We need a low robot for warehouses where the goods come to the picker. It drives under a standing rack, lifts it, carries it over and turns the wanted face to the picker. We're a small specialist maker selling through dealers. Their fitters look after the fleet, so they must reach batteries, drives and wheels with hand tools and find wear parts anywhere. Plan on 300 a year, at about €9,000 each for parts and labour.

The racks exist: about 1 m square, up to 500 kg loaded, centre of mass up to 1,100 mm above the floor and 100 mm off the middle. Their underside is at 333 mm, with 950 mm free between the legs, and the robot must turn on the spot in there. Keep 20 mm free when driving under. Lift the feet at least 25 mm, within 4 s, and turn a rack a quarter round within 3 s. Loaded, it should do 1.3 m/s, stop within 2 m, climb 1 in 25, cross 5 mm floor joints and keep its grip on uneven concrete. One charge lasts an 8-hour shift. It finds its way by codes on the floor and under the middle of each rack. Our 48 V docks give 20 A through two contacts, 96 mm apart and 38 mm above the floor. Keep it under 160 kg for the dealers' tail lifts. It works indoors, in a dry, fenced zone, but must still stop for things left in its way, ahead or behind, and have a stop button near each end.

Our shop welds, turns, mills, and cuts and folds sheet. Around us are foundries, forges, an extruder, gear cutters, grinders, platers and coaters, moulders for plastic and rubber, vacuum formers, a joiner, a printing bureau and a circuit board house.

---

**Under 333 mm, between the legs**

Two numbers shape the robot: 333 mm of height and a 950 mm circle. A rectangle 833 x 670 would sweep 1,069 mm as it turns, so the plan becomes a circle with two flattened sides. Over the bumpers it sweeps 841 mm, which leaves 54 mm to the legs all round.

In height I take 15 mm under an 8 mm base plate and put the load surface at 308 mm. That leaves 25 mm under the rack. A stroke of 55 mm uses up those 25 and lifts the feet by 30.

For loads I use 144 kg, a little more than the 140 that my parts add up to; the nominal mass is 130 kg. With a rack that is 644 kg, or 6.3 kN.

**Keeping the wheels on the floor**

Two driven wheels at mid-length turn the robot about its own middle, with castors fore and aft. Fixed castors 265 mm from the axle would lift a fixed drive wheel about 5 mm off the floor at the foot of a 1 in 25 ramp. Sprung castors cure that, but put springs under a tall rack, which then nods at every stop.

So each side gets two hinged arms. A bogie carries the drive wheel and the rear castor. A rocker carries the front castor, and its tail bears on the bogie through a polyurethane buffer. The frame stands on their four pins, 175 mm ahead of and behind the axle. With a load P on each pin, levers of 183 and 253 mm put 0.72 P on a front castor and the rest on the bogie. The drive wheel gets about 0.66 P, a third of its side's load: 1.04 kN with a rack. A screw head of 18 mm in a 24 mm hole, 86 mm from the pin, stops each arm at 2 degrees, so the wheel moves 6 mm either way.

Tipping limits the acceleration. A rack 100 mm off centre moves the common centre by 500 x 100 / 644 = 78 mm, and a stop at 0.9 m/s² adds about 82. The sum, 160 mm, stays inside the pins' 175. I therefore stop at 0.9 and start at 0.75 m/s². On a ramp of 1 in 25 the slope takes another 36 mm, so there I keep to 0.5 m/s² and 0.8 m/s.

Starting takes 644 x 0.75 x 0.1 / 2 = 24 N m per wheel. A 400 W servo of 1.27 N m through 20:1 gives 24 N m rated and 72 peak, and 1.5 m/s on a 200 mm wheel. Climbing 1 in 25 at 0.5 m/s² takes about 34 N m with rolling drag. That is 0.67 kN at the floor, and the tyres hold 1.25 kN at a friction of 0.6, and still over 1 kN with the rack at its worst place.

A castor carries 2.2 kN at worst, against a rating of 300 kg. I size the arms for a 10 mm step, which adds 2.0 kN of horizontal push. At the neck beside the castor, bending in the plate's plane gives 80 MPa and bending across its 10 mm gives 108. With a shock factor of 1.5 that is 282 MPa: too much for S235, so both arm plates are S355. Torsion from the wheel load, 41 mm beside the plate, adds 70 MPa of shear. With the same shock factor the stresses combine to at most 336 MPa, too near S355's 355, so the neck must be recalculated or deepened before release. The rest of the frame is S235.

**Lifting a rack that stands off centre**

A single central jack would block the view of the codes, and would take the whole tilting moment in one guide. I use three upright actuators round the middle, one ahead and two behind. The front one is worst off: (135 + 100) / 330 of the rack's 4.9 kN, plus its share of the table, makes 3.6 kN.

At 20 mm/s that is 72 W of lifting power. A trapezoidal screw would hold the load by itself but waste more than half of the power, so a 100 W motor would not do. A 16 x 5 ball screw will. With 1.5 N m at the gear motor and 24:56 teeth it gives 1.5 x 2.33 x 2π / 0.005 x 0.85 = 3.7 kN. The price is that the brakes must hold the rack: 1.6 N m at the gear motor in a stop, which its order has yet to specify. In a stop the front ram sees about 4.7 kN, within the peak of 7.4.

The rams are also the guides: 40 mm, ground and chromed, in two bushes each. Three guides bolted rigidly to one carrier would bind, so their spigots sit in radial slots and disc springs hold the carrier down with 3.5 kN each. I estimate the worst upward pull at 1.6 kN.

On the carrier lies a four-point slewing ring with 140 outer teeth. A 20-tooth pinion and a 25:1 gearbox with the wheels' motor give 175:1, 200 N m and 100 degrees a second. The ring's open bore lets a camera look up at the rack, and a second one, back to back with it, looks down through the base plate. The disc carries no wire, so it needs no slip ring.

The disc is aluminium, because a fitter lifts it off for most jobs inside. At 10 mm it weighs 3.8 kg; in steel it would weigh 11, and the robot 148. With the rack standing on its rim, off centre and braking, part of the rim goes free and the rest carries up to 9.3 N/mm. At the ring's edge that makes 9.3 x 233 / 133 x 100 x 6 / 10² = 98 MPa, well under 6061-T6's yield. Fatigue at its countersunk holes is still to be worked out.

**Three hundred a year, and a fitter with hand tools**

The frame is laser-cut plate with tabs, welded. Pivot eyes are reamed and gearbox seats bored after welding, because welding moves them. A casting would need a pattern and just as much machining. Brackets and trays are cut sheet, folded where needed; hubs, barrels and rams are turned, and the gear cases milled.

The price settles the covers. An injection tool for a body this size could cost €100,000, or €333 on each robot of the first year. Shell, nose, tail and the table's skirt are vacuum-formed ABS instead, with oversize screw holes for the scatter of forming. Only the two small dishes round the stop buttons are moulded.

The price and the fence together also settle the scanners: obstacle scanners with fail-open outputs, one at each end, and not certified safety scanners. Safety edges and two stop buttons back them up.

Two 24 V, 38 Ah packs in series lie across the rear. Leads run fore and aft in two ducts above the arms. The turntable motor's lead swings from a clip at half stroke, and the covers' leads end in plugs.

Assembly starts with the welded frame. Arms, drives and wheels follow, then actuators, cameras, electrics and batteries, the carrier with its ring, and the covers; the disc comes last. For service the isolator in the tail is locked off, and disc, nose and shell are unscrewed. There is no hatch, so most jobs inside mean lifting the disc off.

**What holds and what doesn't**

- Room under the rack: met, 25 mm. Feet lifted: not shown. 30 mm, less perhaps 3 that disc and tyres give under load, leaves 27 for the 25 asked, and an off-centre rack also tilts. The drop at its lowest foot must be calculated; if it exceeds 5 mm, the stroke has to grow.
- Turning between the legs: met, 841 mm in 950.
- Lifting time: met by calculation. 49 mm at 20 mm/s and the last 6 at 5 mm/s take 3.7 s. The front ram runs at 3.6 of its rated 3.7 kN, with little to spare; extra friction draws on its peak of 7.4.
- Quarter turn: met by calculation. 200 N m on about 88 kg m² takes 1.7 s.
- Speed: met, 1.5 m/s on the level. Stop: met by calculation, 1.25 m of braking and 0.25 m of response make 1.5.
- Ramp of 1 in 25: met by calculation, at 0.8 m/s.
- Grip on uneven floors: met within 6 mm of wheel travel; beyond that the arms reach their stops. How uneven the floors are has to be asked of the buyer.
- Joints of 5 mm: missed from a standstill. The two front castors would need 1.3 kN, and the tyres hold 1.25. From rest I count on 3 mm with a centred rack; rolling over 5 is to be tested. The map therefore names the joints, and if the robot has stopped at one, its controller backs it off 0.2 m and crosses at 0.5 m/s. At 0.75 m/s² it needs 0.17 m to reach that speed, which brings 644 x 0.5² / 2 = 81 J; lifting the front castors takes 2 x 2,200 x 0.005 = 22.
- Eight hours: to be tested. 1,824 Wh allows 228 W on average. The 24 V side takes up to 113 of them, so the drives' share must first be worked out from the buyer's trips.
- Mass: met, 140 kg by my sum of the parts.
- Dock contacts: met, 96 mm apart and 38 mm up, on a fused tap of 25 A.
- Codes on floor and rack: a camera for each; reading them is to be tested.
- Stopping for obstacles: not yet met for low things; for others provided at both ends, to be tested. Things lower than the scan plane, 93 mm up, are missed at full speed: the ultrasonic sensors reach 0.8 m and a stop takes 1.5. A sensor that looks down ahead must be added at each end. Without certified scanners the robot must stay inside its fence.
- Stop buttons: met, one at each end on opposite corners.
- Reach with hand tools: met for batteries, wheels and servo drives, though a worn tyre needs a press to come off its hub. The inner drive on each side lies partly under the slewing ring, and its screws take a ball-ended key held at a slant. With its neighbour out it slides 40 mm outward; its near edge is then 170 - 16 = 154 mm from the middle, past the ring's 142, and it lifts out.
- Wear parts anywhere: met for castors, bushes and the screws' bearings, which are catalogue kinds. Not so yet for the tyres: a stocked source for their 164 mm bore must be found, or the hub changed. The ball screws have ends machined to order, but they are no wear parts: rated 13.5 kN, they last (13.5 / 3.6)³ = 53 million turns under the worst load. At 22 turns up and down that is 2.4 million lifts, or 5,000 shifts with a lift every minute.
- €9,000: not costed; parts and labour must be priced before release. Formed covers, plain scanners and one motor type for wheels and table serve it.

One more weakness is my own choice. The disc is only 466 mm across, as wide as the top of its skirt. At 600 mm it would give the rack a broader stand, but its rim would come down to 4 mm above the roof, where fingers could be caught; at 466 it stays inside the roof's opening of 480. In a stop a rack's centre comes 100 + 767 x 0.9 / 9.81 = 170 mm out, inside the rim's 233; whether the racks' undersides bear there is to be checked. Under the rim the skirt's rounded shoulder leaves a notch of up to 7 mm, which can still nip a fingertip and has yet to be filled in. The last 25 mm down therefore go at 5 mm/s with a buzzer and a force limit, so lowering takes over 6 s.

design.py (build123d, millimetres) builds the pieces and their assembly, and ends with product, the parts list, where each made piece names the folder of its shop programs. Its other words: bodies: what moves as one, the first standing still; joins: how the copies of a body hold; joints: a tree, each at 0 in the pose drawn; stops: copies that meet at the end of a range; couples: gears, screws, belts and cables; followers: pushed along until they touch; rolls: how it runs on the floor; cables: drawn only; order: each copy with the way it comes from, and how far; show: about six seconds of the product at work; along: threaded on before the wire is fixed; carries: the load of its use; yearly: how many are made in a year; spec: the ratings, loads, sizes and flows of such a product; drives: what moves each axis; tools: tool points with their payload. Part 1 of 4:

FILE: design.py
"""Shelf-lifting warehouse robot for racks of 500 kg. X forward, Y left, Z up, origin on the floor between the drive wheels."""
import functools
import math

from build123d import *


LOW = (Align.CENTER, Align.CENTER, Align.MIN)
HIGH = (Align.CENTER, Align.CENTER, Align.MAX)
SIDES, HALF_TURN, FLIP = (1, -1), Rot(0, 0, 180), Rot(180, 0, 0)
CLEAR = {3: 3.4, 4: 4.5, 5: 5.5, 6: 6.6, 8: 9, 10: 11}
COVER_CLEAR = {4: 6.5, 5: 8}  # under flanged heads: room for the scatter of forming and welding, and for heat
PITCH = {3: 0.5, 4: 0.7, 5: 0.8, 6: 1, 8: 1.25, 10: 1.5, 12: 1.75}
TAP_DRILL, THREAD_DEPTH = {4: 3.3, 5: 4.2, 6: 5, 8: 6.8, 10: 8.5, 12: 10.2}, {4: 12, 5: 12, 6: 13, 10: 26}  # depth of blind threads
KEYS = {10: (3, 1.2, 1.4), 12: (4, 1.5, 1.8), 14: (5, 2, 2.3)}  # DIN 6885, by shaft: width, height over the shaft, depth in the hub
CLINCH = {4: (5.4, 7.9), 5: (6.4, 8.7)}  # self-clinching nuts, by thread: hole in the sheet, body
KEYWAY_RADIUS = 0.5  # in hardened hubs
DOWEL_TIGHT = 0.02  # a dowel's hole is so much under size on its fast side, and over on its loose side

# ---- Skin: rows of height, end radius, half width, corner radius
WALL = 3
SEAM = 1
CROWN = 4000
HEM_Z, CREASE_Z, ROOF_Z = 24, 196, 291
SKIRT = [(HEM_Z, 407, 334, 118), (CREASE_Z, 399, 326, 110)]
SHOULDER = [SKIRT[1], (220, 388, 325, 125), (242, 371, 323, 150), (262, 351, 318, 180), (276, 332, 311, 205), (286, 314, 302, 225), (ROOF_Z, 292, 286, 230)]
ROOF_OPENING = 480
LEAN = math.degrees(math.atan2(SKIRT[0][1] - SKIRT[1][1], CREASE_Z - HEM_Z))
FRONT_SEAM = [(186, HEM_Z), (208, 130), (238, 203), (314, 222)]  # x, z
REAR_SEAM = [(-178, HEM_Z), (-211, 204), (-238, 221)]
TAIL_TOP = REAR_SEAM[-1][1]
SEAM_FILLET, BONNET_FILLET = 6, 50
BAND_WINDOW = [(360, 48), (340, 78), (326, 149), (309, 204), (306, 217), (316, 226)]  # x, y
NOSE_BROW = [(0, 212), (148, 210), (163, 199), (228, 222)]  # y, z
BAND_WALL, BAND_GLUE = 2.2, 0.1
BAND_BOX = (292, 238, 197, 273)  # rear edge, half width, bottom, top
SCAN_Z, SCAN_SLOT, SCAN_WINDOW = 93, (256, 24), (84, 48)
VENT_Z, VENT_PITCH, VENT_H = 180, 11, 5
VENTS = [(140, 220), (152, 220), (162, 220), (170, 220), (178, 220), (196, 220)]  # from y, to y
START_Z, START_HOLE = 172, 30.5
SERVICE_ANGLE = 10  # brake release and charging socket, on both sides of the power button
STOP_Z, STOP_ANGLE, DISH_D, DISH_RIM, DISH_DEPTH, DISH_FLOOR, DISH_GLUE, DISH_DRAFT = 158, 57, 92, 102, 26, 3, 0.1, 2
NOSE_STOP_ANGLE = 46  # the second stop button, at the left front corner
ISOLATOR_Y, ISOLATOR_Z, ISOLATOR_KNOB, ISOLATOR_HOLE = 100, 134, 36, 42  # the battery isolator's knob in the tail
BUMPER_Z, BUMPER_H, BUMPER_T, BUMPER_FROM, BUMPER_TO, TAIL_BUMPER_TO = 41, 30, 14, 11, 65, 55
CHARGE_W, CHARGE_H, CHARGE_X, CONTACT_Y, CONTACT_Z = 136, 34, 378, 48, 38
SIDE_SCREW_X, SIDE_SCREW_Z = 104, 40
SONAR_ANGLE, SONAR_Z, SONAR_SCREWS = 22.5, 89, 30
LIP_ANGLE, LIP_Z = 4.5, 134
CORNER_SCREWS_Z = (66, 100)
POST_X, POST_L, POST_AF, STUD_L, STUD_RELIEF = 150, 123, 14, 8, 2

# ---- Frame
BASE_Z, PLATE = 15, 8
FLOOR = BASE_Z + PLATE
WEB_Y, WEB_T, WEB_END, WEB_TOP, WEB_SLOT, WEB_WINDOW, WEB_WINDOW_AT = 219, 10, 197, 165, (96, 108), (40, 60, 14), (138, 105)
CROSS_X, BRIDGE_Z = 73, 125
TAB, TAB_PLAY, WEB_TAB_X, CROSS_TAB_Y, LUG_TAB = 30, 0.2, 115, 150, 16
RIB_Y, RIB_H, RIB_END, RIB_TABS_X = 65, 36, 290, (120, 230)
STANCHION_W, STANCHION_TAB, STANCHION_TOP, HORN_W, HORN_TOP, HORN_GAP = 26, 14, 108, 16, 136, 0.5
WHEEL_OPENING, CAMERA_HOLE = (78, 250, 320), 120  # half length, from y, to y
THICK, THIN = 3, 2  # sheet for brackets, and for trays

# ---- Travel: 400 W servo, 20:1, wheel 200
WHEEL_D, WHEEL_W, TYRE_BAND, TYRE_BORE, WHEEL_RATIO = 200, 50, 170, 164, 20
TYRE_PRESS = 0.2  # the hub is so much over the band's bore: still 0.14 at the top of H8, which holds 800 N m
HUB_D = TYRE_BORE + TYRE_PRESS
AXLE_Z = WHEEL_D / 2
REDUCER_PILOT, REDUCER_PCD, REDUCER_BACK, REDUCER_FACE = 90, 106, 61, 17
HUB_RIM, HUB_WEB, HUB_INSET, HUB_PILOT, HUB_PCD, HUB_LIP = 10, 14, 7, 32, 52, 1.5
SERVO_SIDE, SERVO_PILOT, SERVO_PCD, SERVO_SHAFT, SERVO_L, SERVO_PLUG = 60, 50, 70, 14, 118, 98  # the standard 60 mm servo flange

# ---- Running gear. On each side a bogie carries the drive wheel and the rear castor, and a rocker carries the front castor and bears on the bogie
PIVOT_X, PIVOT_Z, ARM_Y, ARM_T, SWING = 175, 57, 235, 10, 2  # the rocker's pin lies so far ahead of the axle, and the bogie's behind it
ARM_WAIST, ARM_END, ARM_HEEL, ARM_FILLET = 134, (80, 118), 23, 12  # top at the pivot; bottom and top at the castor; reach under the pivot
ARM_NECK_R = 40  # the hollow between pivot and castor
BOGIE_ROUND, BOGIE_NOSE, BOGIE_CROWN, BOGIE_LEAD_IN = 62, 55, 60, 0.8  # reach round the axle; radius in front; level top behind the axle
ROCKER_GAP, ROCKER_KNEE, ROCKER_TIP, ROCKER_THROAT = 10, 135, 22, 60  # room before the bogie; where its top turns up; depth of its tail; radius under that
BUFFER_X, BUFFER_D, BUFFER_H, BUFFER_STUD = -8, 16, 16, (6, 10)
BOGIE_PIN, BOGIE_BORE, PIN_END_PLAY, BOSS_D, BOSS_SPIGOT, BOSS_L, BOSS_INSET = 20, 23, 0.6, 38, 32, 46, 4
BOGIE_LUG_Y, BOGIE_LUG_W = 279, 44
ARM_STOP, ARM_STOP_HOLE, ARM_STOP_REACH, ARM_STOP_ANGLE = 12, 24, 86, 25  # a screw's head in a wide hole, so far from the pivot
SEAT_W, SEAT_TAB = 80, 50

# ---- Twin-wheel castors
CASTOR_X, CASTOR_Y, CASTOR_H = 265, 199, 98
CASTOR_D, CASTOR_W, CASTOR_TRACK, CASTOR_TRAIL, CASTOR_PLATE, CASTOR_HOLES, CASTOR_OPENING = 75, 20, 32, 20, (76, 66), (30, 25), 128

# ---- Lift: three actuators, heights from the base plate's top
STROKE, LEAD = 55, 5
ACTUATORS = [(195, 0, 0, 0), (-135, 140, -90, 0), (-135, -140, 90, -90)]  # x, y, bearing of the motor, turn of the barrel
LIFT_MODULE, LIFT_WHEEL, LIFT_PINION, BACKLASH = 1.5, 56, 24, 0.08
LIFT_CENTRES = LIFT_MODULE * (LIFT_WHEEL + LIFT_PINION) / 2
CASE_HALF, CASE_END, CASE_H, CASE_STEP, CASE_LOW, CASE_POCKET = 50, 88, 50, 38, 34, 24
CASE_SCREWS, CASE_DOWELS = [(x, s * 39) for x in (-39, 76) for s in SIDES], [(48, 40), (48, -40)]
GEAR_Z, GEAR_W, WHEEL_HUB, PINION_Z, PINION_W = 10, 12, 19, 9, 14
BEARING_Z, BEARING_D, BEARING_W, JOURNAL = 28, 32, 15.9, 12  # bearing 3201
LOCK_NUT_H, SCREW_END = 8, 1.5
GEARHEAD_PILOT, GEARHEAD_PCD, GEARHEAD_SHAFT, GEARMOTOR_L, GEARMOTOR_PLUG = 25, 36, 10, 152, 135
NUT_Z, NUT_D, NUT_FLANGE, NUT_PCD, NUT_L = 66, 28, 48, 38, 42  # ball nut 16 x 5 to DIN 69051
RAM_D, RAM_FLANGE, RAM_FLANGE_H, RAM_SPIGOT, RAM_BORE, RAM_BORE_TOP = 40, 50, 18, 25, 18, 160
RAM_FLATS, RAM_PLAY, RAM_FLOAT, RAM_SLOT_R = 20, 0.15, 2, 4.5
RAM_SPRING_D, RAM_SPRING_BORE, RAM_SPRING_T, RAM_SPRING_FREE, RAM_SPRING_SQUEEZE = 50, 25.4, 2, 3.4, 0.7  # disc spring DIN 2093 B 50: 3490 N as fitted
RAM_SPRING_H, RAM_WASHER_D, RAM_WASHER_T = RAM_SPRING_FREE - RAM_SPRING_SQUEEZE, 34, 3
BARREL_Z, BARREL_D, BARREL_NECK, BARREL_BORE, BARREL_PCD, BUSH_D, BUSH_L, WIPER_D, WIPER_H = 48, 70, 60, 52, 61, 44, 30, 50, 7
BARREL_STOP = NUT_Z + RAM_FLANGE_H + STROKE
LIMITS_Z, LIMIT_ANGLE = (NUT_Z + 4, BARREL_STOP - 6), 45
GREASE_Z, GREASE_ANGLE, GREASE_WAY, GEAR_GREASE = 176.5, 225, 3, (-43, 0)
BREATHER_D, BREATHER_Z = 3, 100  # in the barrel's wall, between the limit sensors

# ---- Turntable
DISC_D, DISC_Z, DISC_T, PAD_T, DISC_OPENING, DISC_PCD, DISC_SINK, DISC_TURN = 466, 295, 10, 3, 188, 236, 18, 11  # no wider than its skirt's top, so that no rim comes down on the roof
CENTRE_D, CENTRE_BORE, CENTRE_H, WINDOW_D, WINDOW_T = 184, 116, 7, 135, 3
CARRIER_Z, CARRIER_T, CARRIER_HUB = 245, 12, 112
RING_Z = CARRIER_Z + CARRIER_T
RING_BORE, RING_RACE, RING_PCD, RING_H, RING_STEP = 130, 200, 160, 33, 5
DIAMOND_SHANK, DIAMOND_HEAD = (6, 10), (7.9, 8)  # the slewing ring's diamond pin: diameter and length
DIAMOND_LAND, DIAMOND_FLANK, DIAMOND_LEAD_IN = 2, 30, 0.8  # width of a land; angle of the flats; chamfer at both ends
TURN_MODULE, RING_TEETH, TURN_PINION, TURN_RATIO, TURN_BEARING = 2, 140, 20, 25, 45
TURN_REDUCER_L, TURN_PINION_Z, TURN_PINION_W, HOME_RADIUS, HOME_GAP = 78, 14, 23, 178, 2.5
GUARD_WALL, GUARD_H = 3, 29
DRUM_D, DRUM_H, DRUM_DRAFT, DRUM_FILLET, DRUM_OPENING, DRUM_PCD = 466, STROKE + 5, 3, 7, 410, 432  # the table's skirt
RAM_TOP = CARRIER_Z - FLOOR

# ---- Electrics
BATTERY, BATTERY_X, BATTERY_Y, POLE_X, POLE_Y = (130, 126, 180), -255, 71, 53, 35
CLAMP_X, CLAMP_W, TIE_RODS, TIE_L = -265, 100, (-230, -300), 205
BATTERY_TOP = FLOOR + THIN + BATTERY[2]
CLAMP_Z = BATTERY_TOP + PAD_T
DRIVE, DRIVE_EARS, DRIVES_Y, TRAY_Y, TRAY_SCREWS_Y = (96, 32, 60), 112, (130, 170, 210), (102, 228), (166, 208)
TRAY_HALF, TRAY_NOTCH = CROSS_X + 8, (72, 154)  # the turn drive rises past the notch: its corner
DUCT_Z, DUCT_W, DUCT_HALF, DUCT_SCREW, TIES_X, TIE_SLOT = WHEEL_D + 11, 35, 141, (132, WEB_TOP - 10), (60, 124), (7, 3)
DUCT_WINDOW_TOP = 194
DECK_X, DECK_R, DECK_Y, DECK_POSTS = 162, 373, 210, [(172, 138), (172, -138), (303, 70), (303, -70)]
DECK_Z = FLOOR + POST_L
BOARD, BOARD_AT, BOARD_HOLES, BOARD_T, STANDOFF, STANDOFF_HOLE = (90, 120), (229, 116), (40, 55), 1.6, 8, 4.2
SOCKET_X, SOCKET_Y, SOCKET_PITCH = 36, 52, 18
SOCKETS = {name: (x, (k - 2) * SOCKET_PITCH) for x, names in ((-SOCKET_X, "supply computer drives batteries relay"), (SOCKET_X, "sonar2 sonar1 lamp2 lamp1"))
           for k, name in enumerate(names.split())}
SOCKETS |= {name: ((k - 1) * SOCKET_PITCH, SOCKET_Y) for k, name in enumerate(("sonar3", "sonar4"))}
LAMP_BOARD, LAMP_HOLES, LAMP_ANGLE, LAMP_R, LAMP_KNEE, LAMP_TILT, LAMP_TAB = (28, 50), 20, 22.5, 367, 44, 37, 40
SCANNER_X, SCANNER_DROP, SCANNER_BACK, SCANNER_W, SCANNER_HOLES, SCANNER_FOOT = 361, 55, 326, 80, 20, (348, 28)
SIDE_BRACKET, END_BRACKET, BRACKET_FOOT, BRACKET_SCREWS = (30, THICK), (36, 4), 33, [(-23, 8), (-23, -8)]  # width, thickness
CLIP_Y, CLIP_Z, CLIP_CABLE, CLIP_T, CLIP_REACH = -66, 96, 7, 1.2, 11.5
CAMERA_EARS, CAMERA_H, BRIDGE_W, BRIDGE_SCREWS_Y = 76, 56, 70, 20
CHARGE_SCREWS, CONTACT_D, CONTACT_SHANK, CONTACT_X = [(389, 20), (389, -20)], 18, 8, 401
CONTACT_L, CONTACT_THREAD = 40, 19
ISOLATOR_X, ISOLATOR_BODY, ISOLATOR_SCREWS, ISOLATOR_POLES, ISOLATOR_BRACKET_T = -366, (48, 48, 32), [(18, 18), (-18, -18)], 12, 4
# Units with two ears: x, y, bearing, distance between the screws
COMPUTER, CONVERTER, SAFETY_RELAY, CHARGE_DIODE = (230, -126, 90, 144), (150, -99, 0, 104), (255, -99, 0, 74), (235, 100, 0, 66)
CHOPPER, COVER_PLUGS = (0, 140, 0, 112), [(s * 345, -82, 90, 64) for s in SIDES]
FUSE, CONTACTOR, PRECHARGE, BUS_BLOCK = (CLAMP_X, -108, 0, 80), (CLAMP_X, -54, 0, 58), (CLAMP_X, -18, 0, 50), (CLAMP_X, 72, 90, 94)
FLOOR_UNITS, CLAMP_UNITS = [CONVERTER, SAFETY_RELAY, CHARGE_DIODE, *COVER_PLUGS, CHOPPER], [FUSE, CONTACTOR, PRECHARGE, BUS_BLOCK]


def polar(radius, angle):
    return radius * math.cos(math.radians(angle)), radius * math.sin(math.radians(angle))


def circle_of(diameter, count, start=0):
    return [polar(diameter / 2, start + k * 360 / count) for k in range(count)]


def four(x, y):
    return [(i * x, j * y) for i in SIDES for j in SIDES]


def ears_of(x, y, bearing, pitch):
    return [(x + u, y + v) for u, v in circle_of(pitch, 2, bearing)]


def moved(place, points):
    return [tuple((place * Pos(p)).position)[:2] for p in points]


def bores(groups, depth=None):
    """Holes along z: pairs of places and a diameter."""
    tools = [Pos(p) * Cylinder(d / 2, 2 * (depth or 500), mode=Mode.PRIVATE) for places, d in groups for p in places]
    return Compound(tools)


def blind_threads(places, size):
    """Tapped holes that go down the -z of each place, over their deeper core holes."""
    with BuildPart() as room:
        with Locations(places):
            Cylinder(size / 2, THREAD_DEPTH[size], align=HIGH)
            Cylinder(TAP_DRILL[size] / 2, THREAD_DEPTH[size] + 3 * PITCH[size], align=HIGH)
    return room.part


def turned(profile):
    """A body of revolution about z, from points of diameter and height."""
    with BuildPart() as part:
        with BuildSketch(Plane.XZ):
            Polygon(*[(d / 2, z) for d, z in profile], align=None)
        revolve(axis=Axis.Z)
    return part.part


def bent(path, thickness):
    """The section of a bent strip: its underside runs through the path, and each bend has a radius of one thickness."""
    points = [Vector(p) for p in path]
    ways = [(b - a).normalized() for a, b in zip(points, points[1:])]
    normals = [Vector(-w.Y, w.X) for w in ways]
    mitres = [normals[0], *((a + b) / (1 + a.dot(b)) for a, b in zip(normals, normals[1:])), normals[-1]]
    upper = [p + m * thickness for p, m in zip(points, mitres)]
    with BuildSketch() as strip:
        Polygon(*points, *upper[::-1], align=None)
        for k in range(1, len(points) - 1):
            up = ways[k - 1].cross(ways[k]).Z > 0
            for corner, outer in ((points[k], up), (upper[k], not up)):
                fillet(strip.vertices().sort_by_distance(corner)[0], thickness * (2 if outer else 1))
    return strip.sketch


def gear_outline(module, teeth):
    """Involute teeth of 20 degrees, the first on +x."""
    pitch, alpha = module * teeth / 2, math.radians(20)
    base, tip, root = pitch * math.cos(alpha), pitch + module, pitch - 1.25 * module
    involute = lambda r: math.tan(a := math.acos(min(base / r, 1))) - a
    half = lambda r: math.degrees((math.pi * module / 2 - BACKLASH) / (2 * pitch) + involute(pitch) - involute(r))
    start = root + 0.4 * module
    foot = half(start) + math.degrees((0.25 if teeth > 40 else 0.4) * module / root) + (half(root) - half(start))
    edges = []
    for k in range(teeth):
        at = lambda r, angle: polar(r, k * 360 / teeth + angle)
        for s in SIDES:
            edges.append(Edge.make_spline([Vector(at(r, s * half(r))) for r in (start + (tip - start) * i / 4 for i in range(5))]))
            edges.append(Edge.make_three_point_arc(at(start, s * half(start)), at(root + 0.12 * module, s * (0.65 * half(start) + 0.35 * foot)), at(root, s * foot)))
        edges.append(Edge.make_three_point_arc(at(tip, -half(tip)), at(tip, 0), at(tip, half(tip))))
        edges.append(Edge.make_line(at(root, foot), at(root, 360 / teeth - foot)))
    return Face(Wire(edges))


POSTS_ON_WEBS = four(POST_X, WEB_Y + WEB_T / 2)


# ================================================================ Skin and covers
def corner_centre(radius, half, corner):
    y = ((CROWN - corner) ** 2 - (radius - corner) ** 2 - (CROWN - half) ** 2) / (2 * (CROWN - half))
    return Vector(math.sqrt((radius - corner) ** 2 - y * y), y)


def plan(z, radius, half, corner):
    """The outline at one height: a circle with two crowned sides and four blends."""
    centre = corner_centre(radius, half, corner)
    end = centre * (radius / (radius - corner))
    side = centre + (centre - Vector(0, half - CROWN)).normalized() * corner
    middle = centre + ((end + side) / 2 - centre).normalized() * corner
    quarter = [Vector(radius, 0), end, middle, side, Vector(0, half)]
    upper = quarter + [Vector(-p.X, p.Y) for p in quarter[-2::-1]]
    ring = [Vector(p.X, p.Y, z) for p in upper] + [Vector(p.X, -p.Y, z) for p in upper[-2:0:-1]]
    return Face(Wire([Edge.make_three_point_arc(ring[k - 1], ring[k], ring[k + 1]) for k in range(0, 16, 2)]))


def skirt_row(z, inset=0):
    less = (z - HEM_Z) * math.tan(math.radians(LEAN)) + inset
    return (z, *(size - less for size in SKIRT[0][1:]))


def on_skirt(where, z, value):
    """A plane on the skirt, its z outward and its y up: on an "end" by bearing, on a front "corner" by the normal's bearing, on the left "side" by x."""
    _, radius, half, corner = skirt_row(z)
    if where == "side":
        value = math.degrees(math.acos(value / CROWN))
    centre, reach = {"end": (Vector(), radius), "corner": (corner_centre(radius, half, corner), corner), "side": (Vector(0, half - CROWN), CROWN)}[where]
    return Pos(centre.X, -centre.Y if value < 0 else centre.Y, z) * Rot(0, 0, value) * Pos(reach, 0, 0) * Rot(0, -LEAN, 0) * Plane.YZ.location


SIDE_SCREWS = [turn * on_skirt("side", SIDE_SCREW_Z, s * SIDE_SCREW_X) for turn in (Location(), HALF_TURN) for s in SIDES]
SONARS = [on_skirt("end", SONAR_Z, s * SONAR_ANGLE) for s in SIDES]
END_SCREWS = [p * Pos(0, s * SONAR_SCREWS / 2) for p in SONARS for s in SIDES] + [on_skirt("end", LIP_Z, s * LIP_ANGLE) for s in SIDES]
CORNER_SCREWS = [on_skirt("corner", z, s * STOP_ANGLE) for s in SIDES for z in CORNER_SCREWS_Z]
START_AT = on_skirt("end", START_Z, 0)
TAIL_STOP, NOSE_STOP = HALF_TURN * on_skirt("corner", STOP_Z, STOP_ANGLE), on_skirt("end", STOP_Z, NOSE_STOP_ANGLE)
BUMPER_LEADS = [on_skirt("end", BUMPER_Z, s * (BUMPER_FROM + 3)) for s in SIDES]
SONAR_HOLE, LEAD_HOLE, DISH_HOLE = 15, 6, DISH_D + 0.3
SERVICE_AT = [on_skirt("end", START_Z, s * SERVICE_ANGLE) for s in SIDES]
END_HOLES = [(END_SCREWS + CORNER_SCREWS, COVER_CLEAR[5]), (SONARS, SONAR_HOLE), ([START_AT], START_HOLE)]
NOSE_HOLES = [*END_HOLES, (BUMPER_LEADS, LEAD_HOLE)]
TAIL_HOLES = [([HALF_TURN * p for p in places], diameter) for places, diameter in (*END_HOLES, (BUMPER_LEADS[:1], LEAD_HOLE), (SERVICE_AT, START_HOLE))]


@functools.cache
def skin(inset=0):
    """The robot's outer body, or the room that lies so far inside it."""
    rows = [skirt_row(CREASE_Z, inset)]
    for below, (z, radius, half, corner), above in zip(SHOULDER, SHOULDER[1:], SHOULDER[2:]):
        slopes = [math.atan2(below[i] - above[i], above[0] - below[0]) for i in (1, 2)]
        drop = inset * math.sin(min(slopes))
        radial, lateral = ((inset - drop * math.sin(slope)) / math.cos(slope) for slope in slopes)
        rows.append((z - drop, radius - radial, half - lateral, corner - inset))
    rows.append((ROOF_Z - inset, *(size - inset / 5 for size in SHOULDER[-1][1:])))
    with BuildPart() as body:
        loft([plan(*skirt_row(0, inset)), plan(*rows[0])])
        loft([plan(*row) for row in rows])
    return body.part


@functools.cache
def hull():
    """The skin as one wall, from which the three covers are cut."""
    with BuildPart() as wall:
        add(skin())
        add(skin(WALL), mode=Mode.SUBTRACT)
        split(bisect_by=Plane.XY.offset(HEM_Z))
    return wall.part


def end_zone(seam, gap=0):
    """The side view of what lies beyond a seam."""
    way = math.copysign(1, seam[0][0])
    points = [(x + way * gap, z - gap * (k > 0)) for k, (x, z) in enumerate(seam)]
    with BuildSketch() as zone:
        Polygon(*[(points[0][0], 0), *points, (way * 450, points[-1][1]), (way * 450, 0)][::-int(way)], align=None)
        fillet([v for v in zone.vertices() if v.Y > HEM_Z + 1 and abs(v.X) < 400], SEAM_FILLET - gap)
    return zone.sketch


def band_window():
    with BuildSketch() as window:
        left = [*BAND_WINDOW, (450, BAND_WINDOW[-1][1] + 100)]
        Polygon(*[(x, -y) for x, y in left[::-1]][::-1], *left[::-1], align=None)
        fillet([v for v in window.vertices() if abs(v.Y) < BAND_WINDOW[1][1] - 1], BONNET_FILLET)
        fillet([v for v in window.vertices() if BAND_WINDOW[1][1] - 1 < abs(v.Y) < 300], SEAM_FILLET)
    return window.sketch


def brow():
    """The front view of what the lamp band takes from the nose."""
    with BuildSketch() as zone:
        left = [*NOSE_BROW, (NOSE_BROW[-1][0], ROOF_Z)]
        Polygon(*[(-y, z) for y, z in left[:0:-1]], *left, align=None)
        fillet([v for v in zone.vertices() if 0 < abs(v.X) and v.Y < ROOF_Z], 4)
    return zone.sketch


def end_openings(front):
    """Scanner slot, vents, and the notch for the charging block or the hole for the isolator, seen from the end."""
    with BuildSketch() as openings:
        with Locations((0, SCAN_Z)):
            RectangleRounded(*SCAN_SLOT, 6)
        with Locations((0, SCAN_Z + (SCAN_WINDOW[1] - SCAN_SLOT[1]) / 2 - 3)):
            RectangleRounded(SCAN_WINDOW[0], SCAN_WINDOW[1] - 6, 6)
        for k, (inner, outer) in enumerate(VENTS):
            with Locations([(s * (inner + outer) / 2, VENT_Z - k * VENT_PITCH) for s in SIDES]):
                SlotOverall(outer - inner, VENT_H)
        if front:
            with Locations((0, FLOOR)):
                RectangleRounded(CHARGE_W + 2 * SEAM, 2 * (CHARGE_H + SEAM), 4)
        else:
            with Locations((ISOLATOR_Y, ISOLATOR_Z)):
                Circle(ISOLATOR_HOLE / 2)
    return openings.sketch


def make_shell():
    with BuildPart() as shell:
        add(hull())
        for seam in (FRONT_SEAM, REAR_SEAM):
            extrude(Plane.XZ * end_zone(seam), amount=400, both=True, mode=Mode.SUBTRACT)
        extrude(band_window(), amount=ROOF_Z, dir=(0, 0, 1), mode=Mode.SUBTRACT)
        with Locations((0, 0, ROOF_Z)):
            Hole(ROOF_OPENING / 2, 10)
            with Locations(POSTS_ON_WEBS):
                Hole(COVER_CLEAR[4] / 2, 10)
        with Locations(SIDE_SCREWS):
            Hole(COVER_CLEAR[5] / 2, 10)
    return shell.part


def make_nose():
    with BuildPart() as nose:
        add(hull())
        extrude(Plane.XZ * end_zone(FRONT_SEAM, SEAM), amount=400, both=True, mode=Mode.INTERSECT)
        for view in (brow(), end_openings(True)):
            extrude(Plane.YZ * view, amount=450, dir=(1, 0, 0), mode=Mode.SUBTRACT)
        for places, diameter in NOSE_HOLES:
            with Locations(places):
                Hole(diameter / 2, 10)
        with Locations(NOSE_STOP):
            Hole(DISH_HOLE / 2, 30)
    return nose.part


def make_tail():
    """Its slot, vents and the holes for sensors and button repeat those of the nose"""
    with BuildPart() as tail:
        add(hull())
        extrude(Plane.XZ * end_zone(REAR_SEAM, SEAM), amount=400, both=True, mode=Mode.INTERSECT)
        extrude(Plane.YZ * end_openings(False), amount=450, dir=(-1, 0, 0), mode=Mode.SUBTRACT)
        for places, diameter in TAIL_HOLES:
            with Locations(places):
                Hole(diameter / 2, 10)
        with Locations(TAIL_STOP):
            Hole(DISH_HOLE / 2, 30)
    return tail.part


def make_lamp_band():
    rear, half, bottom, top = BAND_BOX
    with BuildPart() as band:
        add(skin(WALL + BAND_GLUE))  # laps behind shell and nose
        add(skin(WALL + BAND_GLUE + BAND_WALL), mode=Mode.SUBTRACT)
        with Locations((rear, 0, bottom)):
            Box(150, 2 * half, top - bottom, align=(Align.MIN, Align.CENTER, Align.MIN), mode=Mode.INTERSECT)
    return band.part


def safety_edge(start, end):
    """A self-adhesive safety edge that follows the front end from one bearing, and its left corner to another."""
    _, radius, half, corner = skirt_row(BUMPER_Z)
    centre = corner_centre(radius, half, corner)
    blend = math.degrees(math.atan2(centre.Y, centre.X))
    with BuildPart() as edge:
        for axis, place, turn in ((Axis.Z, on_skirt("end", BUMPER_Z, start), blend - start),
                                  (Axis(centre, (0, 0, 1)), on_skirt("corner", BUMPER_Z, blend), end - blend)):
            with BuildSketch(Plane(place * Rot(0, -90, 0))) as section:
                Polygon((0, -BUMPER_H / 2), (BUMPER_T, 4 - BUMPER_H / 2), (BUMPER_T, BUMPER_H / 2 - 4), (0, BUMPER_H / 2), align=None)
                fillet(section.vertices().group_by(Axis.X)[-1], 4)
            revolve(axis=axis, revolution_arc=turn)
        with Locations(on_skirt("corner", BUMPER_Z, end) * Pos(0, 0, 1) * Rot(0, 12, 0)):
            Box(120, 2 * BUMPER_H, 30, align=LOW, mode=Mode.SUBTRACT)
    return edge.part


def make_bumper(side):
    """The nose has one on each side of the charging block."""
    with BuildPart() as bumper:
        add(safety_edge(BUMPER_FROM, BUMPER_TO))
        if side < 0:
            mirror(about=Plane.XZ, mode=Mode.REPLACE)
    return bumper.part


def make_tail_bumper():
    """Unbroken from corner to corner."""
    with BuildPart() as bumper:
        add(safety_edge(0, TAIL_BUMPER_TO))
        mirror(about=Plane.XZ)
    return bumper.part


STOP_HOLE = 22.5  # the standard 22 mm panel hole


def drafted(diameter, low, high, draft, corner=0):
    """A round body that has this diameter on z = 0 and widens upward."""
    across = lambda z: diameter + 2 * z * math.tan(math.radians(draft))
    with BuildPart() as body:
        add(turned([(0, low), (across(low), low), (across(high), high), (0, high)]))
        if corner:
            fillet(body.faces().sort_by(Axis.Z)[0].edges(), corner)
    return body.part


def dish_cup(inset=0):
    return drafted(DISH_D - 2 * inset, inset - DISH_DEPTH, 2 * WALL, DISH_DRAFT, DISH_FLOOR + 1.5 - inset)


def dish_seat(place, height):
    """The robot's body, grown by so much, as the dish at this place sees it."""
    return place.inverse() * skin(-height)


def dish_at(place):
    """Its flange is a saddle that lies on the cover all round."""
    with BuildPart() as dish:
        add(drafted(DISH_RIM, -DISH_DEPTH, 2 * WALL, -DISH_DRAFT))
        add(dish_seat(place, DISH_GLUE), mode=Mode.SUBTRACT)
        add(dish_cup())
        add(dish_seat(place, WALL), mode=Mode.INTERSECT)
        add(dish_cup(DISH_FLOOR), mode=Mode.SUBTRACT)
        Hole(STOP_HOLE / 2)
    return dish.part


def make_stop_dish():
    return dish_at(TAIL_STOP)


def make_nose_dish():
    return dish_at(NOSE_STOP)


def stud(size):
    """A post's threaded end below z = 0: chamfer, thread and relief."""
    pitch = PITCH[size]
    return [(size - 1.4 * pitch, -STUD_L), (size, 0.7 * pitch - STUD_L), (size, -STUD_RELIEF), (size - 1.3 * pitch, -STUD_RELIEF), (size - 1.3 * pitch, 0)]


def make_post():
    """Carries the shell's roof or the deck"""
    with BuildPart() as post:
        with BuildSketch():
            RegularPolygon(POST_AF / 2, 6, major_radius=False)
        extrude(amount=POST_L)
        add(turned([(0, -STUD_L), *stud(6), (0, 0)]))
        add(blind_threads([Pos(0, 0, POST_L)], 4), mode=Mode.SUBTRACT)
    return post.part


def foot_of(place, reach, width):
    """Where a bracket so wide stands, for a plane on the skirt with that radius of curvature."""
    normal = Plane(place).z_dir
    level = Vector(normal.X, normal.Y).normalized()
    inside = place.position - normal * (WALL + width ** 2 / (8 * reach) + 0.02)
    foot = inside + level * ((inside.Z - FLOOR) * math.tan(math.radians(LEAN)))
    return Pos(foot.X, foot.Y, FLOOR) * Rot(0, 0, math.degrees(math.atan2(level.Y, level.X)))


ENDS = (Location(), HALF_TURN)
SIDE_BRACKETS = [foot_of(p, CROWN, SIDE_BRACKET[0]) for p in SIDE_SCREWS]
END_BRACKETS = [end * foot_of(p, SKIRT[0][1], END_BRACKET[0]) for end in ENDS for p in SONARS]
STANCHIONS = [end * foot_of(p, SKIRT[1][3], WEB_T) for end in ENDS for p in CORNER_SCREWS[::2]]


def bracket_holes(tall):
    """Planes of the holes in a cover bracket's upright, with their sizes: for clinch nuts, and the sensor's thread."""
    foot = (END_BRACKETS if tall else SIDE_BRACKETS)[0].inverse()
    return [(foot * p, d) for p, d in ([(END_SCREWS[0], CLINCH[5][0]), (END_SCREWS[1], CLINCH[5][0]), (SONARS[0], 12)] if tall else [(SIDE_SCREWS[0], CLINCH[5][0])])]


def make_cover_bracket(tall):
    height = (SONAR_Z + SONAR_SCREWS / 2 if tall else SIDE_SCREW_Z) + 10 - FLOOR
    width, thickness = END_BRACKET if tall else SIDE_BRACKET
    with BuildPart() as bracket:
        extrude(Plane.XZ * bent([(-BRACKET_FOOT, 0), (0, 0), polar(height, 90 + LEAN)], thickness), width / 2, both=True)
        add(bores([(BRACKET_SCREWS, CLEAR[5])]), mode=Mode.SUBTRACT)
        for place, size in bracket_holes(tall):
            with Locations(place):
                Hole(size / 2, 10)
    return bracket.part


# ================================================================ Frame
ACTUATORS_AT = [Pos(x, y, FLOOR) * Rot(0, 0, bearing) for x, y, bearing, _ in ACTUATORS]
CASTORS_AT = four(CASTOR_X, CASTOR_Y)
ISOLATOR_FOOT = Pos(ISOLATOR_X, ISOLATOR_Y, FLOOR) * HALF_TURN
BRACKET_FEET = [p for place in [*SIDE_BRACKETS, *END_BRACKETS, ISOLATOR_FOOT] for p in moved(place, BRACKET_SCREWS)]
BASE_TAPS = {4: [p for unit in FLOOR_UNITS for p in ears_of(*unit)], 5: BRACKET_FEET + CHARGE_SCREWS,
             6: [p for place in ACTUATORS_AT for p in moved(place, CASE_SCREWS)] + DECK_POSTS + [(x, 0) for x in TIE_RODS]}
BASE_DOWELS = [p for place in ACTUATORS_AT for p in moved(place, CASE_DOWELS)]
BASE_CLEARS = four(*SCANNER_FOOT)


def make_base_plate():
    half, inner, outer = WHEEL_OPENING
    with BuildPart() as plate:
        with BuildSketch():
            add(plan(0, *skirt_row(HEM_Z, 1)[1:]))
            Circle(CAMERA_HOLE / 2, mode=Mode.SUBTRACT)
            with Locations(CASTORS_AT):
                Circle(CASTOR_OPENING / 2, mode=Mode.SUBTRACT)
            with Locations([(0, s * (inner + outer) / 2) for s in SIDES]):
                RectangleRounded(2 * half, outer - inner, 5, mode=Mode.SUBTRACT)
            for places, length, width in ((four(WEB_TAB_X, WEB_Y + WEB_T / 2), TAB, WEB_T), (four(CROSS_X, CROSS_TAB_Y), PLATE, TAB),
                                          (four(PIVOT_X, BOGIE_LUG_Y + WEB_T / 2), LUG_TAB, WEB_T),
                                          ([(x, s * RIB_Y) for x in RIB_TABS_X for s in SIDES], TAB, PLATE),
                                          ([foot * Pos(-STANCHION_W / 2, 0, -FLOOR) for foot in STANCHIONS], STANCHION_TAB, WEB_T)):
                with Locations(places):
                    Rectangle(length + TAB_PLAY, width + TAB_PLAY, mode=Mode.SUBTRACT)
        extrude(amount=PLATE)
        add(bores([(places, size) for size, places in BASE_TAPS.items()] + [(BASE_DOWELS, 6 - DOWEL_TIGHT), (BASE_CLEARS, CLEAR[5])]), mode=Mode.SUBTRACT)
    return plate.part


DUCT_SCREWS = [(s * DUCT_SCREW[0], DUCT_SCREW[1]) for s in SIDES]
PIVOTS = [(s * PIVOT_X, PIVOT_Z) for s in SIDES]
ARM_STOPS = [(x + u, z + v) for (x, z), (u, v) in zip(PIVOTS, (polar(ARM_STOP_REACH, angle) for angle in (180 - ARM_STOP_ANGLE, ARM_STOP_ANGLE)))]
WEB_EYES = [(PIVOTS, BOGIE_PIN)]
WEB_TAPS = [(DUCT_SCREWS, 5), (ARM_STOPS, ARM_STOP)]


def make_side_web():
    """Lies flat: its y is the robot's height. The wheel's gearbox rises and falls in its slot."""
    with BuildPart() as web:
        with BuildSketch():
            half = [(WEB_END, FLOOR), (WEB_END, WEB_TOP - 35), (WEB_END - 35, WEB_TOP)]
            Polygon(*half, *[(-x, y) for x, y in half[::-1]], align=None)
            with Locations([(s * WEB_TAB_X, FLOOR) for s in SIDES]):
                Rectangle(TAB, 2 * (PLATE - 1))
            with Locations([(s * WEB_WINDOW_AT[0], WEB_WINDOW_AT[1]) for s in SIDES]):
                RectangleRounded(*WEB_WINDOW, mode=Mode.SUBTRACT)
            with Locations((0, AXLE_Z)):
                SlotOverall(*WEB_SLOT[::-1], rotation=90, mode=Mode.SUBTRACT)
        extrude(amount=WEB_T)
        add(bores(WEB_EYES + WEB_TAPS), mode=Mode.SUBTRACT)
        add(blind_threads([Pos(s * POST_X, WEB_TOP, WEB_T / 2) * Rot(-90, 0, 0) for s in SIDES], 6), mode=Mode.SUBTRACT)
    return web.part


CLIP_TAP = (CLIP_Y, CLIP_Z - CLIP_REACH)
CROSS_TAPS = [(s * y, WEB_TOP) for s in SIDES for y in TRAY_SCREWS_Y] + [(s * BRIDGE_SCREWS_Y, BRIDGE_Z) for s in SIDES]


def make_cross_web():
    """Lies flat: its x is the robot's y, its y the height. The windows let air and cables through."""
    with BuildPart() as web:
        with BuildSketch() as outline:
            half = [(WEB_Y, FLOOR), (WEB_Y, WEB_TOP), (TRAY_Y[0] - 4, WEB_TOP), (58, BRIDGE_Z)]
            Polygon(*half, *[(-x, y) for x, y in half[::-1]], align=None)
            fillet([v for v in outline.vertices() if abs(v.X) < WEB_Y - 1], 15)
            with Locations([(s * CROSS_TAB_Y, FLOOR) for s in SIDES]):
                Rectangle(TAB, 2 * (PLATE - 1))
            with Locations([(s * RIB_Y, FLOOR) for s in SIDES]):
                Rectangle(PLATE + TAB_PLAY, 2 * (RIB_H + TAB_PLAY), mode=Mode.SUBTRACT)
            for places, size in (([(s * 174, 102) for s in SIDES], (58, 88)), ([(s * 105, 85) for s in SIDES], (56, 66)), ([(0, 85)], (70, 44))):
                with Locations(places):
                    RectangleRounded(*size, 12, mode=Mode.SUBTRACT)
        extrude(amount=PLATE)
        add(blind_threads([Pos(x, y, PLATE / 2) * Rot(-90, 0, 0) for x, y in CROSS_TAPS], 4), mode=Mode.SUBTRACT)
        add(bores([([CLIP_TAP], 4)]), mode=Mode.SUBTRACT)
    return web.part


def make_rib():
    """Carries the front actuator back to both cross webs, so that its ram stays upright under the rack. Lies flat: its y is the robot's height."""
    rear, top = -CROSS_X - PLATE / 2, FLOOR + RIB_H
    with BuildPart() as rib:
        with BuildSketch():
            Polygon((rear, FLOOR), (RIB_END, FLOOR), (RIB_END, FLOOR + 10), (RIB_END - 70, top), (rear, top), align=None)
            with Locations([(x, FLOOR) for x in RIB_TABS_X]):
                Rectangle(TAB, 2 * (PLATE - 1))
        extrude(amount=PLATE)
    return rib.part


STANCHION_TAPS = [(STANCHIONS[0] * Pos(0, WEB_T / 2) * Rot(90, 0, 0)).inverse() * p * Pos(0, 0, -WALL) for p in CORNER_SCREWS[:2]]


def make_stanchion():
    """Holds a corner of nose or tail. At the right rear and the left front its horn stands behind a stop dish, and takes the blow on the button. Lies flat: y is the height over the base plate."""
    lean, step, top = math.tan(math.radians(LEAN)), STANCHION_TOP - FLOOR, HORN_TOP - FLOOR
    back = DISH_DEPTH - WALL + HORN_GAP
    with BuildPart() as stanchion:
        with BuildSketch() as outline:
            Polygon((-STANCHION_W, 0), (0, 0), (-step * lean, step), (-step * lean - back, step), (-top * lean - back, top), (-top * lean - back - HORN_W, top),
                    (-step * lean - back - HORN_W, step - 10), align=None)
            fillet([v for v in outline.vertices() if v.Y > 1], 2)
            with Locations((-STANCHION_W / 2, 0)):
                Rectangle(STANCHION_TAB, 2 * (PLATE - 1))
        extrude(amount=WEB_T)
        add(blind_threads(STANCHION_TAPS, 5), mode=Mode.SUBTRACT)
    return stanchion.part


LUG_SCREW = Pos(0, PIVOT_Z, WEB_T / 2) * Rot(0, 0, 45) * Rot(-90, 0, 0)  # the axis of the set screw that keeps the pin from turning


def make_bogie_lug():
    """Carries the outer end of a bogie's or a rocker's pin."""
    with BuildPart() as lug:
        with BuildSketch():
            with Locations((0, PIVOT_Z)):
                Circle(BOGIE_LUG_W / 2)
                Rectangle(BOGIE_LUG_W, PIVOT_Z - FLOOR, align=(Align.CENTER, Align.MAX))
                Circle(BOGIE_PIN / 2, mode=Mode.SUBTRACT)
            with Locations((0, FLOOR)):
                Rectangle(LUG_TAB, 2 * (PLATE - 1))
        extrude(amount=WEB_T)
        with Locations(LUG_SCREW):
            Cylinder(4 / 2, BOGIE_LUG_W, align=LOW, mode=Mode.SUBTRACT)
    return lug.part


# ================================================================ Travel
SERVO_SCREWS = circle_of(SERVO_PCD, 4, 45)
HUB_SCREWS = circle_of(HUB_PCD, 6)
REDUCER_SCREWS = circle_of(REDUCER_PCD, 8, 22.5)


def key_on(diameter, z0, z1):
    """The key that a bought shaft comes with, on +x."""
    width, proud, _ = KEYS[diameter]
    with BuildPart(mode=Mode.PRIVATE) as key:
        Box(width, width - 0.02, z1 - z0, align=(Align.MIN, Align.CENTER, Align.MIN))
        chamfer(key.edges().filter_by(Axis.Z).group_by(Axis.X)[-1], 0.25)
    return Pos(diameter / 2 + proud - width, 0, z0) * key.part


def keyway(diameter, radius=0):
    """A hub's keyway, on +x."""
    width, _, deep = KEYS[diameter]
    with BuildPart(mode=Mode.PRIVATE) as way:
        Box(diameter / 2 + deep, width, 400, align=(Align.MIN, Align.CENTER, Align.CENTER))
        if radius:
            fillet(way.edges().filter_by(Axis.Z), radius)
    return way.part


def make_servo_case():
    """Flange, stator, brake and encoder cap, one behind the other."""
    with BuildPart() as case:
        with BuildSketch():
            RectangleRounded(SERVO_SIDE, SERVO_SIDE, 4)
        extrude(amount=-8)
        for top, bottom, side in ((8, 62, SERVO_SIDE - 1), (62, 92, SERVO_SIDE), (92, SERVO_L, SERVO_SIDE - 3)):
            with BuildSketch(Plane.XY.offset(-top)):
                Rectangle(side, side)
                with Locations(four(SERVO_SIDE / 2, SERVO_SIDE / 2)):
                    RectangleRounded(22, 22, 5, mode=Mode.SUBTRACT)
            extrude(amount=top - bottom)
        Cylinder(SERVO_PILOT / 2 - 0.01, 3, align=LOW)
        with Locations((SERVO_SIDE / 2, 0, -SERVO_PLUG)):
            Box(22, 16, 22)
        add(bores([(SERVO_SCREWS, CLEAR[5])]), mode=Mode.SUBTRACT)
        add(turned([(0, -100.1), (14.1, -100.1), (14.1, -58.1), (30.6, -58.1), (30.6, -11.9), (14.1, -11.9), (14.1, 4), (0, 4)]), mode=Mode.SUBTRACT)
    return case.part


def make_servo_rotor():
    with BuildPart() as rotor:
        add(turned([(0, -100), (SERVO_SHAFT, -100), (SERVO_SHAFT, -58), (30, -58), (30, -12), (SERVO_SHAFT, -12), (SERVO_SHAFT, 29.5), (SERVO_SHAFT - 1, 30), (0, 30)]))
        add(key_on(SERVO_SHAFT, 8, 28))
    return rotor.part


def motor_mount(z):
    """What a gearbox leaves free at its back for the servo's pilot, its screws and the input sleeve."""
    with BuildPart() as room:
        add(turned([(0, z), (SERVO_PILOT, z), (SERVO_PILOT, z + 3.5), (26.1, z + 3.5), (26.1, z + 19.9), (32.2, z + 19.9), (32.2, z + 28.1), (26.1, z + 28.1),
                    (26.1, z + 41), (0, z + 41)]))
        with Locations([(x, y, z) for x, y in SERVO_SCREWS]):
            Cylinder(5 / 2, 12, align=LOW)
    return room.part


def make_reducer_input():
    """The sleeve of the sun wheel; z = 0 is the motor's flange."""
    with BuildPart() as sleeve:
        add(turned([(SERVO_SHAFT + 1, 5), (26, 5), (26, 20), (32, 20), (32, 28), (26, 28), (26, 40.5), (0, 40.5), (0, 31), (SERVO_SHAFT, 31), (SERVO_SHAFT, 5.5)]))
        add(keyway(SERVO_SHAFT) & Box(60, 60, 62, mode=Mode.PRIVATE), mode=Mode.SUBTRACT)
    return sleeve.part

def make_wheel_reducer():
    """z = 0 is the face that bears on the bogie."""
    with BuildPart() as case:
        add(turned([(0, -45), (REDUCER_PILOT - 6, -45), (REDUCER_PILOT - 4, -43), (REDUCER_PILOT - 4, -13), (REDUCER_PILOT - 0.02, -11), (REDUCER_PILOT - 0.02, 0),
                    (120, 0), (120, 8), (82, 8), (82, 12), (0, 12)]))
        with BuildSketch(Plane.XY.offset(-45)):
            RectangleRounded(62, 62, 5)
        extrude(amount=45 - REDUCER_BACK)
        add(turned([(0, -20.1), (70.1, -20.1), (70.1, -10.1), (76.2, -10.1), (76.2, 0.1), (70.1, 0.1), (70.1, 13), (0, 13)]), mode=Mode.SUBTRACT)
        add(motor_mount(-REDUCER_BACK), mode=Mode.SUBTRACT)
        add(bores([(REDUCER_SCREWS, CLEAR[6])]), mode=Mode.SUBTRACT)
    return case.part


def make_wheel_flange():
    with BuildPart() as flange:
        add(turned([(0, -20), (70, -20), (70, -10), (76, -10), (76, 0), (70, 0), (70, REDUCER_FACE), (HUB_PILOT - 0.03, REDUCER_FACE),
                    (HUB_PILOT - 0.03, REDUCER_FACE + 3.5), (HUB_PILOT - 1, REDUCER_FACE + 4), (0, REDUCER_FACE + 4)]))
        with Locations([(x, y, REDUCER_FACE) for x, y in HUB_SCREWS]):
            Hole(8 / 2, 16)
    return flange.part


HUB_END = WHEEL_W - HUB_INSET + HUB_LIP
HUB_HOLLOW = TYRE_BORE - 2 * HUB_RIM
HUB_OUTSIDE = [(TYRE_BORE - 2, -HUB_INSET), (HUB_D, 2 - HUB_INSET), (HUB_D, HUB_END - HUB_LIP), (TYRE_BORE + 4, HUB_END - HUB_LIP), (TYRE_BORE + 4, HUB_END)]
HUB_FRONT = [(HUB_HOLLOW + 2, HUB_END), (HUB_HOLLOW, HUB_END - 1), (HUB_HOLLOW, HUB_WEB + 4), (HUB_HOLLOW - 8, HUB_WEB), (HUB_PILOT, HUB_WEB)]
HUB_BACK = [(HUB_HOLLOW + 2, -HUB_INSET), (HUB_HOLLOW - 12, 0), (HUB_PILOT + 1, 0), (HUB_PILOT, 0.5)]


def make_wheel_hub():
    """z = 0 bears on the gearbox's flange; the lip stops the tyre."""
    with BuildPart() as hub:
        add(turned(HUB_OUTSIDE + HUB_FRONT + HUB_BACK[::-1]))
        add(bores([(HUB_SCREWS, CLEAR[8])]), mode=Mode.SUBTRACT)
    return hub.part


def make_tyre():
    with BuildPart() as tyre:
        Cylinder(WHEEL_D / 2, WHEEL_W, align=LOW)
        fillet(tyre.edges().filter_by(GeomType.CIRCLE), 4)
        Hole(TYRE_BAND / 2)
    return tyre.part


# ================================================================ Bogies, rockers and castors
CASTOR_SCREWS = four(*CASTOR_HOLES)
CASTOR_AXLE = (-CASTOR_TRAIL, 0, CASTOR_D / 2 - CASTOR_H)
BOGIE_PIN_L = BOGIE_LUG_Y + WEB_T - WEB_Y + PIN_END_PLAY
BOGIE_TAPS = [(x, y + AXLE_Z) for x, y in REDUCER_SCREWS]


CROWN_Z, ARM_TIP = AXLE_Z + BOGIE_ROUND, CASTOR_X + SEAT_W / 2
BUFFER_SEAT = Pos(BUFFER_X, CROWN_Z + BUFFER_H, ARM_T / 2) * Rot(90, 0, 0)  # under the rocker's tail, as that lies flat
ARM_NECK = (ARM_TIP - SEAT_W - 10, ARM_END[0])
# The castor's end of both arms, from under the pivot round to the top at the castor
ARM_OUTLINE = [(PIVOT_X - ARM_HEEL, PIVOT_Z - ARM_HEEL), (PIVOT_X + ARM_HEEL, PIVOT_Z - ARM_HEEL), ARM_NECK, (ARM_TIP, ARM_END[0]), (ARM_TIP, ARM_END[1])]


def arm_openings(end):
    """For the castor seat's tab, the boss and the stop screw's head, in the front (0) or the rear (1) arm."""
    with BuildSketch() as openings:
        with Locations((SIDES[end] * CASTOR_X, CASTOR_H + WEB_T / 2)):
            Rectangle(SEAT_TAB + TAB_PLAY, WEB_T + TAB_PLAY)
        for centre, diameter in ((PIVOTS[end], BOSS_SPIGOT + TAB_PLAY), (ARM_STOPS[end], ARM_STOP_HOLE)):
            with Locations(centre):
                Circle(diameter / 2)
    return openings.sketch


def make_bogie_plate():
    """Lies flat: its y is the robot's height. The rocker's buffer bears on its crown, over the axle."""
    neck = (-ARM_NECK[0], ARM_NECK[1])
    with BuildPart() as plate:
        with BuildSketch() as outline:
            Polygon((BOGIE_ROUND, PIVOT_Z - ARM_HEEL), (BOGIE_ROUND, CROWN_Z), (-BOGIE_CROWN, CROWN_Z), (-ROCKER_KNEE, ARM_WAIST),
                    *[(-x, y) for x, y in ARM_OUTLINE[:0:-1]], align=None)
            fillet(outline.vertices().group_by(Axis.X)[-1], BOGIE_NOSE)
            fillet([v for v in outline.vertices() if v.X < 0 and math.dist((v.X, v.Y), neck) > 1], ARM_FILLET)
            fillet(outline.vertices().sort_by_distance(neck)[0], ARM_NECK_R)
            add(arm_openings(1), mode=Mode.SUBTRACT)
        extrude(amount=ARM_T)
        add(bores([(BOGIE_TAPS, 6), ([(0, AXLE_Z)], REDUCER_PILOT)]), mode=Mode.SUBTRACT)
        with Locations(Pos(0, AXLE_Z, ARM_T), Pos(0, AXLE_Z, 0) * FLIP):
            CounterSinkHole(REDUCER_PILOT / 2, REDUCER_PILOT / 2 + BOGIE_LEAD_IN, ARM_T, 90)
    return plate.part


def make_rocker():
    """Lies flat: its y is the robot's height. Its tail reaches over the bogie's nose."""
    throat, under, tip = BOGIE_ROUND + ROCKER_GAP, CROWN_Z + BUFFER_H, BUFFER_X - BUFFER_D
    with BuildPart() as rocker:
        with BuildSketch() as outline:
            Polygon(*ARM_OUTLINE, (ROCKER_KNEE, ARM_WAIST), (BOGIE_ROUND, under + ROCKER_TIP), (tip, under + ROCKER_TIP), (tip, under), (throat, under),
                    (throat, PIVOT_Z + ARM_HEEL / 2), align=None)
            corners = [v for v in outline.vertices() if all(math.dist((v.X, v.Y), hollow) > 1 for hollow in ((throat, under), ARM_NECK))]
            fillet(outline.vertices().sort_by_distance((throat, under))[0], ROCKER_THROAT)
            fillet(outline.vertices().sort_by_distance(ARM_NECK)[0], ARM_NECK_R)
            for corner in corners:
                fillet(outline.vertices().sort_by_distance(corner)[0], ARM_FILLET if corner.X > 0 else ARM_FILLET / 3)
            add(arm_openings(0), mode=Mode.SUBTRACT)
        extrude(amount=ARM_T)
        add(blind_threads([BUFFER_SEAT], BUFFER_STUD[0]), mode=Mode.SUBTRACT)
    return rocker.part


def make_buffer():
    """z = 0 is the plate that it is cast on; its stud points down."""
    stud_d, stud_l = BUFFER_STUD
    with BuildPart() as buffer:
        add(turned([(0, -stud_l), (stud_d - 1, -stud_l), (stud_d, 0.5 - stud_l), (stud_d, 0), (BUFFER_D, 0), (BUFFER_D, BUFFER_H), (0, BUFFER_H)]))
        fillet(buffer.faces().sort_by(Axis.Z)[-1].edges(), 1)
    return buffer.part


BOSS_SHOULDER = BOSS_INSET + ARM_T
BOSS_OUTSIDE = [(BOSS_SPIGOT - 1, 0), (BOSS_SPIGOT, 0.5), (BOSS_SPIGOT, BOSS_SHOULDER), (BOSS_D, BOSS_SHOULDER), (BOSS_D, BOSS_L)]
BOSS_MOUTH = BOGIE_BORE + 2


def make_bogie_boss():
    """Its spigot is welded into a bogie's plate or a rocker, and it takes the two bushes."""
    with BuildPart() as boss:
        add(turned([*BOSS_OUTSIDE, (BOSS_MOUTH, BOSS_L), (BOGIE_BORE, BOSS_L - 1), (BOGIE_BORE, 1), (BOSS_MOUTH, 0)]))
    return boss.part


def make_castor_seat():
    """The origin is the castor's axis; the tab on +y is welded through a bogie's plate or a rocker."""
    reach = ARM_Y - CASTOR_Y
    with BuildPart() as seat:
        with BuildSketch() as outline:
            with Locations((0, reach)):
                Rectangle(SEAT_W, reach + CASTOR_PLATE[1] / 2 + 2, align=(Align.CENTER, Align.MAX))
                Rectangle(SEAT_TAB, ARM_T - 2, align=(Align.CENTER, Align.MIN))
            fillet(outline.vertices().group_by(Axis.Y)[0], 8)
        extrude(amount=WEB_T)
        add(bores([(CASTOR_SCREWS, 6)]), mode=Mode.SUBTRACT)
    return seat.part


# DIN 471, by shaft: groove, thickness, height of the lugs, width opposite the gap, plier holes, width of a lug, gap between the lugs
CIRCLIPS = {20: (19, 1.2, 4, 2.6, 2, 4, 3.6)}


def pin_profile(diameter, length):
    """A headed pin, from its tip; the circlip's groove lies so far under the head."""
    groove, thickness, *_ = CIRCLIPS[diameter]
    shank, near, far = diameter - 0.03, -length - 0.05, -length - thickness - 0.15
    return [(diameter - 1.55, -length - 4), (shank, -length - 3), (shank, far), (groove, far), (groove, near), (shank, near), (shank, 0),
            (diameter + 5, 0), (diameter + 5, 2.5), (diameter + 4, 3)]


def make_bogie_pin():
    profile = pin_profile(BOGIE_PIN, BOGIE_PIN_L)
    with BuildPart() as pin:
        add(turned([(0, profile[0][1]), *profile, (0, profile[-1][1])]))
    return pin.part


def make_castor_plate():
    with BuildPart() as plate:
        with BuildSketch():
            RectangleRounded(*CASTOR_PLATE, 6)
        extrude(amount=-4)
        add(turned([(0, -4), (52, -4), (52, -9), (16, -9), (16, -15.1), (26, -15.1), (26, -19), (0, -19)]))
        add(bores([(CASTOR_SCREWS, CLEAR[6])]), mode=Mode.SUBTRACT)
    return plate.part


def make_castor_fork():
    """One blade, with a wheel on each side of it."""
    x, _, z = CASTOR_AXLE
    half = (CASTOR_TRACK + CASTOR_W) / 2 + 1
    with BuildPart() as fork:
        add(turned([(16.1, -9), (56, -9), (56, -15), (46, -20.5), (0, -20.5), (0, -19.1), (26.2, -19.1), (26.2, -15), (16.1, -15)]))
        with BuildSketch(Plane.XZ):
            Polygon((-20, -20), (x - 11, z), (x + 10, z - 5), (20, -20), align=None)
            with Locations((x, z)):
                Circle(11.5)
        extrude(amount=half - CASTOR_W - 2, both=True)
        with Locations(CASTOR_AXLE):
            Cylinder(6, 2 * half, rotation=(90, 0, 0))
            with Locations([(0, s * (half + 1), 0) for s in SIDES]):
                Cylinder(8, 2, rotation=(90, 0, 0))
    return fork.part


def make_castor_wheel():
    with BuildPart() as wheel:
        Cylinder(CASTOR_D / 2, CASTOR_W, rotation=(90, 0, 0))
        fillet(wheel.edges().filter_by(GeomType.CIRCLE), 4)
        Cylinder(11, CASTOR_W + 1.8, rotation=(90, 0, 0))
        Cylinder(6.03, 2 * CASTOR_W, rotation=(90, 0, 0), mode=Mode.SUBTRACT)
    return wheel.part


# ================================================================ Lift actuator; z = 0 stands on the base plate, the motor on +x
BARREL_SCREWS = circle_of(BARREL_PCD, 4)
GEARHEAD_SCREWS = circle_of(GEARHEAD_PCD, 4, 45)
NUT_SCREWS = circle_of(NUT_PCD, 4, 45)
BEARING_TOP = BEARING_Z + BEARING_W
BEARING_REST, CLIP_D, CLIP_W = 26, 33.7, 1.3  # groove to DIN 472
SINK, SINK_D, CASE_SINK_D = 4.5, 8, 11  # room for the M4 heads in the gear pocket's roof, and for the M6 heads
GEAR_POCKETS = [((0, 0), LIFT_MODULE * (LIFT_WHEEL + 2) + 4), ((LIFT_CENTRES, 0), LIFT_MODULE * (LIFT_PINION + 2) + 8)]
MOTOR_SCREWS = [(LIFT_CENTRES + x, y) for x, y in GEARHEAD_SCREWS]


def case_outline():
    with BuildSketch() as outline:
        with Locations(((CASE_END - CASE_HALF) / 2, 0)):
            RectangleRounded(CASE_END + CASE_HALF, 2 * CASE_HALF, 10)
    return outline.sketch
